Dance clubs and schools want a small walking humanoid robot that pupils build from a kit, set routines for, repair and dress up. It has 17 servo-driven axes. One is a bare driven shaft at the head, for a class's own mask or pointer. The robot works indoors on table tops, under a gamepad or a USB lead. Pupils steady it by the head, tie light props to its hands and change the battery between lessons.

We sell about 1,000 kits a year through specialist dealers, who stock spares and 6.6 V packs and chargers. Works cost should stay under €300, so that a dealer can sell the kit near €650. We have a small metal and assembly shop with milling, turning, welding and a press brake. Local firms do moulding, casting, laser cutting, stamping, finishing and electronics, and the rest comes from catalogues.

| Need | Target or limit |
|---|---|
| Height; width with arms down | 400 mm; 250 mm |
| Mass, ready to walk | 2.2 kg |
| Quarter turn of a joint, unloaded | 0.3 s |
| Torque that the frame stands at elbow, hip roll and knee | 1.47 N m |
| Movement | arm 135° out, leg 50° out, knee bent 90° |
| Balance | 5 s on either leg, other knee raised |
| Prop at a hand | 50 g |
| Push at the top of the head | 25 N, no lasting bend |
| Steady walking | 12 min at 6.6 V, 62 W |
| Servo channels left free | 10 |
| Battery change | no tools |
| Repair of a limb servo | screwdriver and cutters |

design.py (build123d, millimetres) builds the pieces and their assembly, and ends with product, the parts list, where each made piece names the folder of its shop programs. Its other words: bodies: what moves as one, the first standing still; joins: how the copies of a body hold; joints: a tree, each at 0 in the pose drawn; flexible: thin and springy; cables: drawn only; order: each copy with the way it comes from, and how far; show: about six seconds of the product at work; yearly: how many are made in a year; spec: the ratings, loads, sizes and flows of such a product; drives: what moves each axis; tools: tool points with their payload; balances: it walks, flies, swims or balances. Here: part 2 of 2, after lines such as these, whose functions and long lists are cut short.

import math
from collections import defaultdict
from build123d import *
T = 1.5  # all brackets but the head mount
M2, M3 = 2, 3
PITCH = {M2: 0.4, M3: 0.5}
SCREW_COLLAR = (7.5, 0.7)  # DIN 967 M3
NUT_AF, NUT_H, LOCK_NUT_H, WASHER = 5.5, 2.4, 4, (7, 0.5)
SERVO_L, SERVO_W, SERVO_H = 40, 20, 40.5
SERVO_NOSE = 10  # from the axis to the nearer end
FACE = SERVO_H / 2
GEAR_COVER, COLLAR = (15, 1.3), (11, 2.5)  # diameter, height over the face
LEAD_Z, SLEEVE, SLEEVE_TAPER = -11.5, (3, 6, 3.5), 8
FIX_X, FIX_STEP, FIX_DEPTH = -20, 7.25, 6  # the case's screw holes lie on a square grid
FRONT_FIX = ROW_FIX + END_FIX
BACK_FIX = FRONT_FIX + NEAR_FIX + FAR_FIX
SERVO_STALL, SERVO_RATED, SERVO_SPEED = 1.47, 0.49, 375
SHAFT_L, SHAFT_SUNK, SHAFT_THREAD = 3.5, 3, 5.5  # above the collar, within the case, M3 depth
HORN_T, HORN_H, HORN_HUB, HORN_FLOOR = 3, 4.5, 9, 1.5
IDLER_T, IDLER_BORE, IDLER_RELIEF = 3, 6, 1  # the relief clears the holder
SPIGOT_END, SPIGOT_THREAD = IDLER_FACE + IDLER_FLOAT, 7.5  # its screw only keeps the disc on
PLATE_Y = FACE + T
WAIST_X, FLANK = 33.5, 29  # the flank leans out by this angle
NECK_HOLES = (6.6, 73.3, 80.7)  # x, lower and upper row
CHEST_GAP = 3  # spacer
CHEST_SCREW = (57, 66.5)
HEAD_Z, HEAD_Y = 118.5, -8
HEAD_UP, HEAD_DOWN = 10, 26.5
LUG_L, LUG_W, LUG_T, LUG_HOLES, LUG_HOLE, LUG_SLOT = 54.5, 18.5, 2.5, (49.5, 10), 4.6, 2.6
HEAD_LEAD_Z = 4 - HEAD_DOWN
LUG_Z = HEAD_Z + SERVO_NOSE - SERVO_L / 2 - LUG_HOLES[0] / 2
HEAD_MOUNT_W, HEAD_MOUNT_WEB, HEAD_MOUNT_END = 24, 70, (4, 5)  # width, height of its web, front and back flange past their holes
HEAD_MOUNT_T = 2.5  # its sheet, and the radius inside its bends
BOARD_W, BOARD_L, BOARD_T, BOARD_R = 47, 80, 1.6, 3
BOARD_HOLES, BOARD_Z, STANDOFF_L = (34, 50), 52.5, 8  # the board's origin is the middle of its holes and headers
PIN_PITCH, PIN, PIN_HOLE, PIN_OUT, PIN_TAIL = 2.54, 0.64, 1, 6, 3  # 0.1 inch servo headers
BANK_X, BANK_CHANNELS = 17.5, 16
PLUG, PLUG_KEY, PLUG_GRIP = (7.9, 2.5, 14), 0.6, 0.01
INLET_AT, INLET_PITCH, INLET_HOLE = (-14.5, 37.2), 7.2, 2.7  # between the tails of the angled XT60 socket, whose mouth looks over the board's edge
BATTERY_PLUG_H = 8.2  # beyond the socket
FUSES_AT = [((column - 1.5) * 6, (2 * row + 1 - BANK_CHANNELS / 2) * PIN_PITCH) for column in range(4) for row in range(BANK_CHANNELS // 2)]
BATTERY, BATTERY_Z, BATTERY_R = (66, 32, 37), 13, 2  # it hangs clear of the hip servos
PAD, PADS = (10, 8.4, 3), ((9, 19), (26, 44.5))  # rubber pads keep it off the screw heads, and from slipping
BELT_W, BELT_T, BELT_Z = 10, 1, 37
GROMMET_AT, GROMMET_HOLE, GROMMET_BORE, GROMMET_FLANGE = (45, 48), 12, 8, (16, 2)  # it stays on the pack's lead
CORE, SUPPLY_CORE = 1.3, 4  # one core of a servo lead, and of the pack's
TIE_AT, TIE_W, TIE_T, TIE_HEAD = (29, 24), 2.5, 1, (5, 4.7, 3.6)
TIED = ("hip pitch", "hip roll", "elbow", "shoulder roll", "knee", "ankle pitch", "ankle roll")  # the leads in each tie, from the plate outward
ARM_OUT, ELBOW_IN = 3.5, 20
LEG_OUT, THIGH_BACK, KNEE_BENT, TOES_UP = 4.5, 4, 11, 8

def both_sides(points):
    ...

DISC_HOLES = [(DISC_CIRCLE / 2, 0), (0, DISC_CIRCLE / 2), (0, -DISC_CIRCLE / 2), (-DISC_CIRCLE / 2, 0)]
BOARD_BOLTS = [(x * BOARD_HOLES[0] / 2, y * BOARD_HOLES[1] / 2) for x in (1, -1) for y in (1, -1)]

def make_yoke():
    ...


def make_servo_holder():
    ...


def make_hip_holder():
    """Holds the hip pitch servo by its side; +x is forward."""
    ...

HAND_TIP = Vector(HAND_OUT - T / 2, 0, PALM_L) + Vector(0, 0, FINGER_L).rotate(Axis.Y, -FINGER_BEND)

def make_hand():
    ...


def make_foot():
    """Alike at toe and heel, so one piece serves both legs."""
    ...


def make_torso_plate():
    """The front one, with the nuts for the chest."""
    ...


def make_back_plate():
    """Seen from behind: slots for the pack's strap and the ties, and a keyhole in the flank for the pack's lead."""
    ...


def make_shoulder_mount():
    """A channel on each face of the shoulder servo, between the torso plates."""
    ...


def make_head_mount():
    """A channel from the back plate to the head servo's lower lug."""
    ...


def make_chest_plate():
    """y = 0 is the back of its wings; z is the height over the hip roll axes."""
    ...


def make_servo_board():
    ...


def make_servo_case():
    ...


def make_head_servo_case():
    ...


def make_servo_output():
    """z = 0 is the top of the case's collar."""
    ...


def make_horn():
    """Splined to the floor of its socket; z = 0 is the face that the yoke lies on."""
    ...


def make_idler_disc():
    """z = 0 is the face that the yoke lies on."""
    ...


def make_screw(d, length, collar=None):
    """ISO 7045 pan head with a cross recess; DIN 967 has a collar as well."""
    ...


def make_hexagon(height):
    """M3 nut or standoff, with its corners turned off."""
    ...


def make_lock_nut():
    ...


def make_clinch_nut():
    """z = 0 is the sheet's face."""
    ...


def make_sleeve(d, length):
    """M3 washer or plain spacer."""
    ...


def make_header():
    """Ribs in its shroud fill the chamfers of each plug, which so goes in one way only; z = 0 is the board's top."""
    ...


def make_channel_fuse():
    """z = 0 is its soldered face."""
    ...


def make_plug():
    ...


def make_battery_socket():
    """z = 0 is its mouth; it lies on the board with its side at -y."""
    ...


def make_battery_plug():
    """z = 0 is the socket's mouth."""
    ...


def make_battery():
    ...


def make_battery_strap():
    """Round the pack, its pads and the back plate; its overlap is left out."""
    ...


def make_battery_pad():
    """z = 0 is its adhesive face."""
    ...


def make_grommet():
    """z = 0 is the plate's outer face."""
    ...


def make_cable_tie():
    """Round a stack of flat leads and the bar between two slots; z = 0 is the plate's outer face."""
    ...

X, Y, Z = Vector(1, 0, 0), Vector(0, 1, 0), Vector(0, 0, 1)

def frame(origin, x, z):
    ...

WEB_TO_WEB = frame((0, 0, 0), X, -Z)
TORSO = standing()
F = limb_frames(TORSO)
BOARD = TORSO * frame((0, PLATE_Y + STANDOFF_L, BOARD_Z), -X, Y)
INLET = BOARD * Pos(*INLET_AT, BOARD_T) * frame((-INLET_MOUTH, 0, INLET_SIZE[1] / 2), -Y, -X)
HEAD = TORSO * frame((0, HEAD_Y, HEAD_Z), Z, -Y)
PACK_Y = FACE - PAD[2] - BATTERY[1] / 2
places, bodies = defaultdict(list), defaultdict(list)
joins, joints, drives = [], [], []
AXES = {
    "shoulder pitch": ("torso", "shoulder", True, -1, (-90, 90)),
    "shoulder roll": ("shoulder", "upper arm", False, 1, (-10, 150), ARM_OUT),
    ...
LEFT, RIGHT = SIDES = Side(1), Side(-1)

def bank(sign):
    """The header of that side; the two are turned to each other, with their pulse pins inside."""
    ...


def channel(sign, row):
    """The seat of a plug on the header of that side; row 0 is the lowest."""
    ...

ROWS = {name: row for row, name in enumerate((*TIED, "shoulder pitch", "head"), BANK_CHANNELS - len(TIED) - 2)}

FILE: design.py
def build():
    """Sets every copy down, and gives the order of assembly."""
    one, back, front = LEFT, TORSO * frame((0, FACE, 0), -X, Y), TORSO * frame((0, -FACE, 0), X, -Y)
    put = lambda piece, place: one.put(piece, place, "torso")
    plate = put("Back plate", back)
    order, later = [{"put": [plate]}], []
    for side in SIDES:
        now, then = side.torso_servos()
        order, later = order + now, later + then

    head = [put("Head servo case", HEAD), one.put("Head servo output", HEAD * Pos(0, 0, HEAD_UP + COLLAR[1]), "head")]
    one.axis("head", HEAD, head, "torso", "head", 1, (-90, 90))
    lug, lug_holes = front * Pos(0, LUG_Z, LUG_T - FACE - HEAD_Y), both_sides([(LUG_HOLES[1] / 2, 0)])
    mount, neck_holes = put("Head mount", TORSO * Pos(0, 0, HEAD_MOUNT_WEB)), both_sides([NECK_HOLES[::2]])
    steps = [{"put": [mount]}, one.clinch_nuts(mount, front * Pos(0, 0, HEAD_MOUNT_T - SERVO_H), neck_holes), one.step(head, TORSO, Z, 15), one.screws("Washer", lug, lug_holes, "torso"),
             *one.bolts(lug * Pos(0, 0, WASHER[1]), lug_holes, "torso", "Screw M3x10", "Lock nut", WASHER[1] + LUG_T + HEAD_MOUNT_T)]
    order += one.group("head unit", steps, TORSO, -Y, 20) + [one.screws("Screw M3x6", back * Pos(0, 0, T), neck_holes, "torso")]

    order += [one.screws("Screw M3x5", BOARD * Pos(0, 0, -STANDOFF_L - T) * WEB_TO_WEB, BOARD_BOLTS, "torso"), one.screws("Standoff", BOARD * Pos(0, 0, -STANDOFF_L), BOARD_BOLTS, "torso")]
    pads = [put("Battery pad", back * Pos(x, z)) for x, z in both_sides(PADS)]
    joins.extend([pad, plate, "glue"] for pad in pads)
    front_plate, ears = put("Torso plate", front), both_sides([CHEST_SCREW])
    steps = [{"put": [front_plate]}, one.clinch_nuts(front_plate, front * WEB_TO_WEB, [(x, -z) for x, z in ears])]
    order += [one.step(pads, back, -Z, 6), *one.group("front", steps, front, Z, 15), *later]

    spacers = one.step([put("Chest spacer", front * Pos(x, z, T)) for x, z in ears], front, Z, 10)
    order += [spacers, one.step([put("Chest plate", TORSO * Pos(0, -PLATE_Y - CHEST_GAP, 0))], front, Z, 20), one.screws("Screw M3x8", front * Pos(0, 0, 2 * T + CHEST_GAP), ears, "torso")]

    top = BOARD * Pos(0, 0, BOARD_T)
    board, headers = put("Servo board", BOARD), {side: put("Servo header", bank(side.sign)) for side in SIDES}
    socket = put("Battery socket", INLET)
    under = BOARD * WEB_TO_WEB
    fitted, fuses = [*headers.values(), socket], [put("Channel fuse", under * Pos(x, y)) for x, y in FUSES_AT]
    joins.extend([part, board, "solder"] for part in fuses + fitted)
    order += one.group("board", [{"put": [board]}, one.step(fuses, under, Z, 8), one.step(fitted, top, Z, 8)], top, Z, 10) + [one.screws("Screw M3x5", top, BOARD_BOLTS, "torso")]

    # The pack goes in and out by the open flank, under the raised left arm, with no tool: its strap opens there, and its lead leaves the keyhole with the grommet.
    pack, strap = put("Battery", TORSO * Pos(0, PACK_Y, BATTERY_Z)), put("Battery strap", TORSO * Pos(0, PACK_Y, BELT_Z))
    grommet = put("Grommet", back * Pos(-GROMMET_AT[0], GROMMET_AT[1], T))
    joins.extend([[strap, pack, "tie"], [strap, plate, "tie"], [grommet, plate, "snap"]])  # the strap closes on itself by hook and loop
    order += [{"put": [pack], "path": [one.way(TORSO, -Y * 2), one.way(TORSO, X * 100)]}, one.step([grommet], TORSO, X.rotate(Axis.Y, FLANK), 20), {"put": [strap], "in_place": "wound"}]

    for side in SIDES:
        order += side.arm() + side.leg()
    for name, row in ROWS.items():
        plugs = {side: put("Servo plug", channel(side.sign, row)) for side in (SIDES[:1] if name == "head" else SIDES)}
        joins.extend([plug, headers[side], "press"] for side, plug in plugs.items())  # sprung contacts
        order.append(one.step(list(plugs.values()), top, Z, 18))
    for side in SIDES:
        tie = side.put("Cable tie", TORSO * frame((TIE_AT[0], PLATE_Y, TIE_AT[1]), X, Y), "torso")
        joins.append([tie, plate, "tie"])
        order.append({"put": [tie], "in_place": "tied"})
    plug = put("Battery plug", INLET)
    joins.append([plug, socket, "press"])  # sprung contacts
    return order + [one.step([plug], INLET, Z, 10)]


ORDER = build()

# Supply: the 6.6 V pack (55 A; 14 minutes at the 9.4 A of steady walking) feeds the board by a twin 12 AWG lead and a keyed 60 A plug, which also fits its charger.
# Servo rails: 6.6 V, 20 A each, behind a 20 A blade fuse and a 60 A MOSFET of their own; the power switch drives both gates, and cuts all 17 drives.
# With every servo stalled the left rail (9 servos) carries 19.8 A, the right (8) 17.6 A, and the pack 37.4 A.
# Each channel's plus runs through a resettable fuse of its own: it holds 2.5 A and trips at 5 A, which the 0.2 mm2 cores of a servo's lead stand.
# Logic rail: 3.3 V, 60 mA, from a regulator on the right rail or on USB; it feeds the controller and the header for a gamepad's receiver.
# The controller measures that rail, and sounds a buzzer before the pack is empty. Each pulse line has 1 kilohm in series; a TVS array at the USB socket guards its lines.
# Each servo holds its own motor driver and potentiometer, and has no brake. Its three-core lead (orange pulse, red plus, brown ground; 2.2 A at stall)
# runs to the channel in ROWS. The leads of the limbs pass a tie on the back plate, which takes their pull; their slack hangs below it.
# Leads are given by the way that each turns out of its sleeve, its twist there, and points over the hip roll axes.
# The elbow and ankle leads loop out behind the hip, with the length for a raised arm and a leg stretched forward
TURN_R, NESTING = 5.5, 2  # a lead's tightest turn; each row further from the header's end arches higher by so much
TIE_OUT, BESIDE_X = 70, 26  # below its tie a lead turns off the plate by this angle, clear of the hip's yoke; above it, it passes beside the header
ROUTES = {
    "shoulder pitch": ((0, -1, 0), 0, [("torso", 35, 22, 118), ("torso", 32, 44, 107), ("torso", 22, 55, 90)]),
    "shoulder roll": ((0, 1, 0), 70, [("upper arm", 83, 13, 110), ("upper arm", 81, 13, 95), ("shoulder", 77, 17, 64), ("torso", 81, 28, 37), ("torso", 75, 42, -4), ("torso", 72, 48, -32),
                                      ("torso", 50, 57, -54), ("torso", 29, 63, -37), ("torso", 23, 59, -3)]),
    "elbow": ((0, -0.8, -0.6), 0, [("upper arm", 89, 21, 15), ("upper arm", 78, 29, 4), ("torso", 69, 41, -19), ("torso", 64, 58, -33), ("torso", 66, 81, -46), ("torso", 51, 95, -55),
                                   ("torso", 35, 86, -45), ("torso", 35, 63, -24), ("torso", 32, 52, -1)]),
    "hip roll": (None, 90, [("torso", 54, 16, 1), ("torso", 66, 25, -4), ("torso", 77, 28, -24), ("torso", 75, 29, -48), ("torso", 66, 29, -68), ("torso", 51, 30, -72), ("torso", 37, 36, -59),
                            ("torso", 23, 47, -28), ("torso", 22, 47, -3)]),
    "hip pitch": ((0, 0, -1), 0, [("hip", 10, -26, -43), ("hip", 5.5, -16, -47), ("hip", 5.5, 5, -48), ("hip", 8, 27, -41), ("torso", 11, 41, -22), ("torso", 17, 41, -2)]),
    "knee": ((0, 0.8, -0.6), 0, [("thigh", 21, 8, -107), ("thigh", 16, 17, -92), ("hip", 13, 30, -62), ("torso", 12, 56, -45), ("torso", 11, 68, -20), ("torso", 18, 59, 5)]),
    "ankle pitch": ((0, 0.8, -0.6), 0, [("shin", 28, 26, -163), ("shin", 22, 27, -142), ("thigh", 16, 24, -92), ("hip", 13, 36, -66), ("torso", 12, 68, -54), ("torso", 11, 84, -23), ("torso", 18, 67, 8)]),
    "ankle roll": ((0, -0.8, -0.6), 0, [("foot", 30, 32, -178), ("shin", 26, 34, -162), ("shin", 21, 32, -140), ("thigh", 16, 29, -92), ("hip", 13, 44, -72), ("torso", 13, 81, -63), ("torso", 12, 100, -24),
                                        ("torso", 18, 73, 12)]),
    "head": ((0, 0, -1), 0, [("torso", 1, 36, 130), ("torso", 4, 50, 115), ("torso", 12, 54, 94)]),
}
SUPPLY_ROUTE = [(50, 38, 53), (56, 42, 76)]  # up beside the board
SERVO_CORES = (CORE, PIN_PITCH, ("#e8731a plastic", "#c0200f plastic", "#4a1d12 plastic"))  # thickness, pitch in the plug, colours
SUPPLY_CORES = (SUPPLY_CORE, INLET_PITCH, ("black rubber", "#c0200f rubber"))


def on_torso(at, way):
    """A station (link, point, direction) from a point over the hip roll axes."""
    torso = Plane(TORSO)
    return "torso", torso.from_local_coords(at), torso.from_local_coords(way) - torso.origin


def headed(stations):
    """Gives each station that has no direction that of a smooth curve through its neighbours."""
    done = []
    for k, (link, at, way) in enumerate(stations):
        if way is None:
            before, after = at - stations[k - 1][1], stations[k + 1][1] - at
            way = before / before.length ** 2 + after / after.length ** 2
        done.append((link, at, way.normalized()))
    return done


def twisted(across, stations, angle, start, end):
    """Turns a flat lead about its own run, evenly from one station to another."""
    return [v.rotate(Axis((0, 0, 0), way), angle * min(1, max(0, (k - start) / (end - start)))) for k, (v, (_, _, way)) in enumerate(zip(across, stations))]


def flat_lead(side, start, first_across, route, end, plug, cores, roll=0):
    """Cores side by side: through the stations of start, freely along the route, and flat through those of end into the plug."""
    thick, pitch, finishes = cores
    stations = headed(start + [(on, (TORSO * Pos(*at)).position, None) for on, *at in route] + end + [("torso", plug.origin, -plug.z_dir)])
    across, free = [first_across], len(start) + len(route)
    for (_, _, last), (_, _, way) in zip(stations, stations[1:free + 1]):
        across.append((across[-1] - (last + way) * (across[-1].dot(way) / (1 + last.dot(way)))).normalized())
    across = twisted(across, stations, roll, len(start), len(start) + 2)
    flat = [(plug.x_dir - way * way.dot(plug.x_dir)).normalized() for _, _, way in stations[free:]]
    twist = across[-1].get_signed_angle(flat[0], stations[free][2])
    order, twist = (1, twist) if abs(twist) <= 90 else (-1, twist - math.copysign(180, twist))
    across = [v * order for v in twisted(across, stations, twist, free - 3, free)[:-1]] + flat
    spread = [thick] * (len(stations) - 1) + [pitch]
    mirrored = lambda v: [side.sign * v.X, v.Y, v.Z]
    return [{"d": thick, "finish": finish,
             "through": [[side.link(on), mirrored(at + v * (gap * ((len(finishes) - 1) / 2 - k))), mirrored(way)] for (on, at, way), v, gap in zip(stations, across, spread)]}
            for k, finish in enumerate(finishes)]


def lead(side, name):
    """One servo's lead, from its sleeve to its plug."""
    turn, roll, route = ROUTES[name]
    servo, height = (HEAD, HEAD_LEAD_Z) if name == "head" else (F[name], LEAD_Z)
    link = "torso" if name == "head" else AXES[name][0 if AXES[name][2] else 1]
    sleeve, plug = Plane(servo * Pos(SERVO_NOSE + SLEEVE[0], 0, height)), Plane(channel(1, ROWS[name]) * Pos(0, 0, PLUG[2]))
    start = [(link, sleeve.origin, sleeve.x_dir)]
    if turn:
        aside = sleeve.from_local_coords(turn) - sleeve.origin
        start.append((link, sleeve.origin + (sleeve.x_dir + aside) * TURN_R, aside))
    top = Plane(TORSO).to_local_coords(plug.origin)
    if name in TIED:
        layer = TIED.index(name)
        arch, r = TURN_R + layer * NESTING, TURN_R + (len(TIED) - 1 - layer) * CORE
        tie, edge, out = Vector(TIE_AT[0], PLATE_Y + (layer + 0.5) * CORE, TIE_AT[1]), Z * TIE_W / 2, Z.rotate(Axis.X, TIE_OUT)
        end = [(tie - edge + (Y - Y.rotate(Axis.X, TIE_OUT)) * r, out), (tie - edge, Z), (tie + edge, Z), (tie + edge + (Y + Z) * r, Y),
               (Vector(BESIDE_X, top.Y, top.Z - 2 * arch), Y - X / 3), (Vector((top.X + BESIDE_X) / 2 - 1, top.Y + arch, top.Z - arch), Z - X * (TURN_R / arch / 2))]
    else:
        arch = TURN_R + (BANK_CHANNELS - 1 - ROWS[name]) * NESTING
        end = [(top + (Y + Z) * arch, -Z)]
    return flat_lead(side, start, sleeve.y_dir, route, [on_torso(*station) for station in end], plug, SERVO_CORES, roll)


def supply_lead():
    """From the pack's end through the grommet, and up beside the board."""
    (x, z), r = GROMMET_AT, 3 * SUPPLY_CORE
    start = [on_torso((x - r, FACE - GROMMET_FLANGE[1] - r, BATTERY_Z + BATTERY[2] - SUPPLY_CORE), X), on_torso((x, FACE - GROMMET_FLANGE[1], z), Y), on_torso((x, PLATE_Y + GROMMET_FLANGE[1], z), Y)]
    return flat_lead(LEFT, start, Plane(TORSO).z_dir, [("torso", *at) for at in SUPPLY_ROUTE], [], Plane(INLET * Pos(0, 0, BATTERY_PLUG_H)), SUPPLY_CORES)


CABLES = [core for name in ROUTES for side in (SIDES[:1] if name == "head" else SIDES) for core in lead(side, name)] + supply_lead()

if __name__ == "__main__":
    def copies(piece, shape):
        return [place * shape for place in places[piece]]

    assembly = Compound(children=[
        *copies("Torso plate", make_torso_plate()),  # Torso plate
        *copies("Back plate", make_back_plate()),  # Back plate
        *copies("Chest plate", make_chest_plate()),  # Chest plate
        *copies("Shoulder mount", make_shoulder_mount()),  # Shoulder mount
        *copies("Head mount", make_head_mount()),  # Head mount
        *copies("Yoke", make_yoke()),  # Yoke
        *copies("Servo holder", make_servo_holder()),  # Servo holder
        *copies("Hip holder", make_hip_holder()),  # Hip holder
        *copies("Hand", make_hand()),  # Hand
        *copies("Foot", make_foot()),  # Foot
        *copies("Servo board", make_servo_board()),  # Servo board
        *copies("Servo case", make_servo_case()),  # Servo case
        *copies("Servo output", make_servo_output()),  # Servo output
        *copies("Head servo case", make_head_servo_case()),  # Head servo case
        *copies("Head servo output", make_servo_output()),  # Head servo output
        *copies("Horn", make_horn()),  # Horn
        *copies("Idler disc", make_idler_disc()),  # Idler disc
        *copies("Servo header", make_header()),  # Servo header
        *copies("Channel fuse", make_channel_fuse()),  # Channel fuse
        *copies("Servo plug", make_plug()),  # Servo plug
        *copies("Battery socket", make_battery_socket()),  # Battery socket
        *copies("Battery plug", make_battery_plug()),  # Battery plug
        *copies("Battery", make_battery()),  # Battery
        *copies("Battery strap", make_battery_strap()),  # Battery strap
        *copies("Battery pad", make_battery_pad()),  # Battery pad
        *copies("Grommet", make_grommet()),  # Grommet
        *copies("Cable tie", make_cable_tie()),  # Cable tie
        *copies("Standoff", make_hexagon(STANDOFF_L)),  # Standoff
        *copies("Chest spacer", make_sleeve(6, CHEST_GAP)),  # Chest spacer
        *copies("Washer", make_sleeve(*WASHER)),  # Washer
        *copies("Nut", make_hexagon(NUT_H)),  # Nut
        *copies("Lock nut", make_lock_nut()),  # Lock nut
        *copies("Clinch nut", make_clinch_nut()),  # Clinch nut
        *copies("Horn screw", make_screw(M3, 6)),  # Horn screw
        *copies("Idler screw", make_screw(M3, 6, SCREW_COLLAR)),  # Idler screw
        *copies("Screw M2x6", make_screw(M2, 6)),  # Screw M2x6
        *copies("Screw M3x5", make_screw(M3, 5)),  # Screw M3x5
        *copies("Screw M3x6", make_screw(M3, 6)),  # Screw M3x6
        *copies("Screw M3x8", make_screw(M3, 8)),  # Screw M3x8
        *copies("Screw M3x10", make_screw(M3, 10)),  # Screw M3x10
    ])


def tapped(d, holes, top, depth):
    """Threads that run from z = top by depth, down if it is negative."""
    return [{"male": False, "d": d, "pitch": PITCH[d], "from": [x, y, top], "to": [x, y, top + depth]} for x, y in holes]


def sheet(folder):
    return {"folder": folder, "material": "aluminium 5052-H32", "finish": "#d4d5d7 anodised aluminium"}


def disc(name, grams, thick):
    return {"bought": f"aluminium {name} 20, 4 x M3 on 14", "material": "aluminium", "finish": "plain aluminium", "grams": grams, "threads": tapped(M3, DISC_HOLES, 0, -thick)}


def both(**angles):
    """The same move on both sides."""
    return {side.link(name.replace("_", " ")): angle for name, angle in angles.items() for side in SIDES}


def only(side, **angles):
    return {side.link(name.replace("_", " ")): angle for name, angle in angles.items()}


LIMB_SERVO = "digital robot servo 40 x 20 x 40.5, double shaft, metal gears, 180 deg, 1.47 N m at 6 V, 2 A at stall"
HEAD_SERVO = "digital hobby servo standard size with lugs, metal gears, 180 deg, 1.47 N m at 6 V, 2 A at stall"
OUTPUT = {"material": "brass", "finish": "brass", "grams": 1.2, "threads": tapped(M3, [(0, 0)], SHAFT_L, -SHAFT_THREAD)}
CASE = {"material": "pa6, glass-filled", "finish": "black plastic", "grams": 62.8}
STEP_UP, STEP_DOWN = dict(hip_pitch=50, knee=65, ankle_pitch=15), dict(hip_pitch=0, knee=0, ankle_pitch=0)
SWAY = 8  # of the standing leg from upright; it brings the weight over its sole
# Stances: the torso's lean over the standing hip, the other leg's swing from upright, and the tilt of that leg's foot onto its outer edge
WIDE, NARROW = (-1.5, 17, 8), (-1.5, SWAY, 0)  # both feet down: apart, and side by side
PUSH_OFF = (13, SWAY, 19)  # the foot's edge starts the lean before it lifts
KNEE_UP, KICK = (17, SWAY, 0), (26, 36, -12)  # on one leg; the lean keeps its hip under the steady torque


def weight_on(foot, free, lean, swing, tilt):
    return {**only(foot, hip_roll=lean - SWAY - LEG_OUT, ankle_roll=-SWAY - LEG_OUT), **only(free, hip_roll=swing - lean - LEG_OUT, ankle_roll=swing + tilt - LEG_OUT)}


def step_and_kick(foot, free, look, start, end):
    """Weight onto one foot, knee up, a side kick against the outstretched arm, and down again with a wave."""
    return [{"move": {**weight_on(foot, free, *start), **only(foot, shoulder_roll=95, elbow=-ELBOW_IN), **only(free, shoulder_roll=5, elbow=0), "head": look}, "seconds": 0.8},
            {"move": weight_on(foot, free, *PUSH_OFF), "seconds": 0.5},
            {"move": {**weight_on(foot, free, *KNEE_UP), **only(free, **STEP_UP, shoulder_pitch=-40)}, "seconds": 0.6},
            {"move": {**weight_on(foot, free, *KICK), **only(free, **STEP_DOWN, shoulder_pitch=85, elbow=25), **only(foot, shoulder_roll=115), "head": -look}, "seconds": 0.8},
            {"move": {**weight_on(foot, free, *end), **only(free, shoulder_pitch=0, elbow=0), **only(foot, shoulder_roll=135, elbow=-65)}, "seconds": 0.9}]


product = {
    "name": "17-servo biped humanoid",
    "yearly": 1000,
    "pieces": {
        "Torso plate": sheet("torso_plate"),
        "Back plate": sheet("back_plate"),
        "Chest plate": sheet("chest_plate"),
        "Shoulder mount": sheet("shoulder_mount"),
        "Head mount": sheet("head_mount"),
        "Yoke": sheet("yoke"),
        "Servo holder": sheet("servo_holder"),
        "Hip holder": sheet("hip_holder"),
        "Hand": sheet("hand"),
        "Foot": sheet("foot"),
        "Servo board": {"folder": "servo_board", "material": "FR4", "finish": "black plastic"},
        "Servo case": {"bought": LIMB_SERVO, **CASE, "threads": tapped(M2, FRONT_FIX, FACE, -FIX_DEPTH) + tapped(M2, BACK_FIX, -FACE, FIX_DEPTH) + tapped(M3, [(0, 0)], -SPIGOT_END, SPIGOT_THREAD)},
        "Servo output": {"bought": LIMB_SERVO, **OUTPUT},
        "Head servo case": {"bought": HEAD_SERVO, **CASE},
        "Head servo output": {"bought": HEAD_SERVO, **OUTPUT},
        # The horn, the idler disc and their centre screws come in the servo's bag
        "Horn": disc("25-tooth servo horn", 2.3, HORN_T),
        "Idler disc": disc("servo idler disc", 2, IDLER_T),
        "Servo header": {"bought": "shrouded servo pin header 3x16, keyed for JR plugs, 2.54 mm pitch, straight, 3 A a pin", "material": "pbt, brass pins", "finish": "black plastic", "grams": 4},
        "Channel fuse": {"bought": "resettable fuse, size 1812, surface mount, holds 2.5 A, trips at 5 A, 16 V", "material": "FR4", "finish": "black plastic", "grams": 0.05},
        # Sold on the servo's lead, which is ordered to length; listed by itself
        "Servo plug": {"bought": "JR servo plug, 3 poles, 2.54 mm pitch, 3 A", "material": "pa66", "finish": "black plastic", "grams": 0.4},
        "Battery socket": {"bought": "XT60PW-M angled board connector, 2 poles, keyed, 60 A", "material": "pa66, brass pins", "finish": "yellow plastic", "grams": 4},
        "Battery plug": {"bought": "XT60-F cable plug, 2 poles, keyed, 60 A", "material": "pa66, brass contacts", "finish": "yellow plastic", "grams": 3.4},
        "Battery": {"bought": "LiFePO4 battery pack 2S, 6.6 V, 2200 mAh, 25C (55 A), with 50 A balancing protection board and thermistor", "material": "lithium cells in shrink sleeve",
                    "finish": "black plastic", "grams": 150},
        "Battery strap": {"bought": "hook-and-loop strap 10 x 250", "material": "fabric", "finish": "black fabric", "grams": 1.3, "flexible": True},
        "Battery pad": {"bought": "FOOT 10x3"},
        "Grommet": {"bought": "rubber grommet for a 12 mm hole, 12 x 8, 1.5 mm panel", "material": "rubber", "finish": "black rubber", "grams": 0.91, "flexible": True},
        "Cable tie": {"bought": "cable tie 2.5 x 100, nylon, 80 N", "material": "pa66", "finish": "black plastic", "grams": 0.3, "flexible": True},
        "Standoff": {"bought": "brass board pillar M3 x 8, hexagonal, tapped through", "material": "brass", "finish": "brass", "grams": 1.4, "threads": tapped(M3, [(0, 0)], 0, STANDOFF_L)},
        "Chest spacer": {"bought": "aluminium round spacer M3 x 3, plain, outside 6", "material": "aluminium", "finish": "plain aluminium", "grams": 0.16},
        "Washer": {"bought": "ISO7089 M3"},
        "Nut": {"bought": "ISO4032 M3"},
        "Lock nut": {"bought": "ISO10511 M3"},
        "Clinch nut": {"bought": "CLINCH M3"},
        "Horn screw": {"bought": "ISO7045 M3x6", "finish": "blackened steel"},
        "Idler screw": {"bought": "pan head screw with collar M3 x 6, DIN 967", "material": "steel", "finish": "blackened steel", "grams": 0.8,
                        "threads": [{"male": True, "d": M3, "pitch": PITCH[M3], "from": [0, 0, 0], "to": [0, 0, -6]}]},
        **{f"Screw {size}": {"bought": f"ISO7045 {size}", "finish": "nickel"} for size in ("M2x6", "M3x5", "M3x6", "M3x8", "M3x10")},
    },
    "bodies": bodies,
    "joins": joins,  # plain nuts, and screws in horns, discs, outputs and clinch nuts, are also set with medium thread-locker
    "joints": joints,
    "drives": drives,
    "tools": [{"on": f"Hand-{n}", "at": side.point(F["hand"], HAND_TIP), "payload_kg": 0.05} for n, side in enumerate(SIDES, 1)],  # an estimate: the hands don't grip
    "balances": True,
    "cables": CABLES,
    "order": ORDER,
    "show": [*step_and_kick(RIGHT, LEFT, 60, WIDE, NARROW), *step_and_kick(LEFT, RIGHT, -60, NARROW, WIDE),
             {"move": {**both(hip_roll=0, ankle_roll=0, shoulder_roll=0, elbow=0), "head": 0}, "seconds": 0.8}],
    "spec": {
        "grams": 1650,
        "size": [225, None, None],  # over the elbows; 215 over the shoulders
        "volts": 6.6,
        "watts": 62,  # in steady walking, an estimate
        "run_hours": 0.2,
        "loads": [{"joint": LEFT.link(name), "newton_metres": SERVO_STALL} for name in ("elbow", "hip roll", "knee")],
    },
}
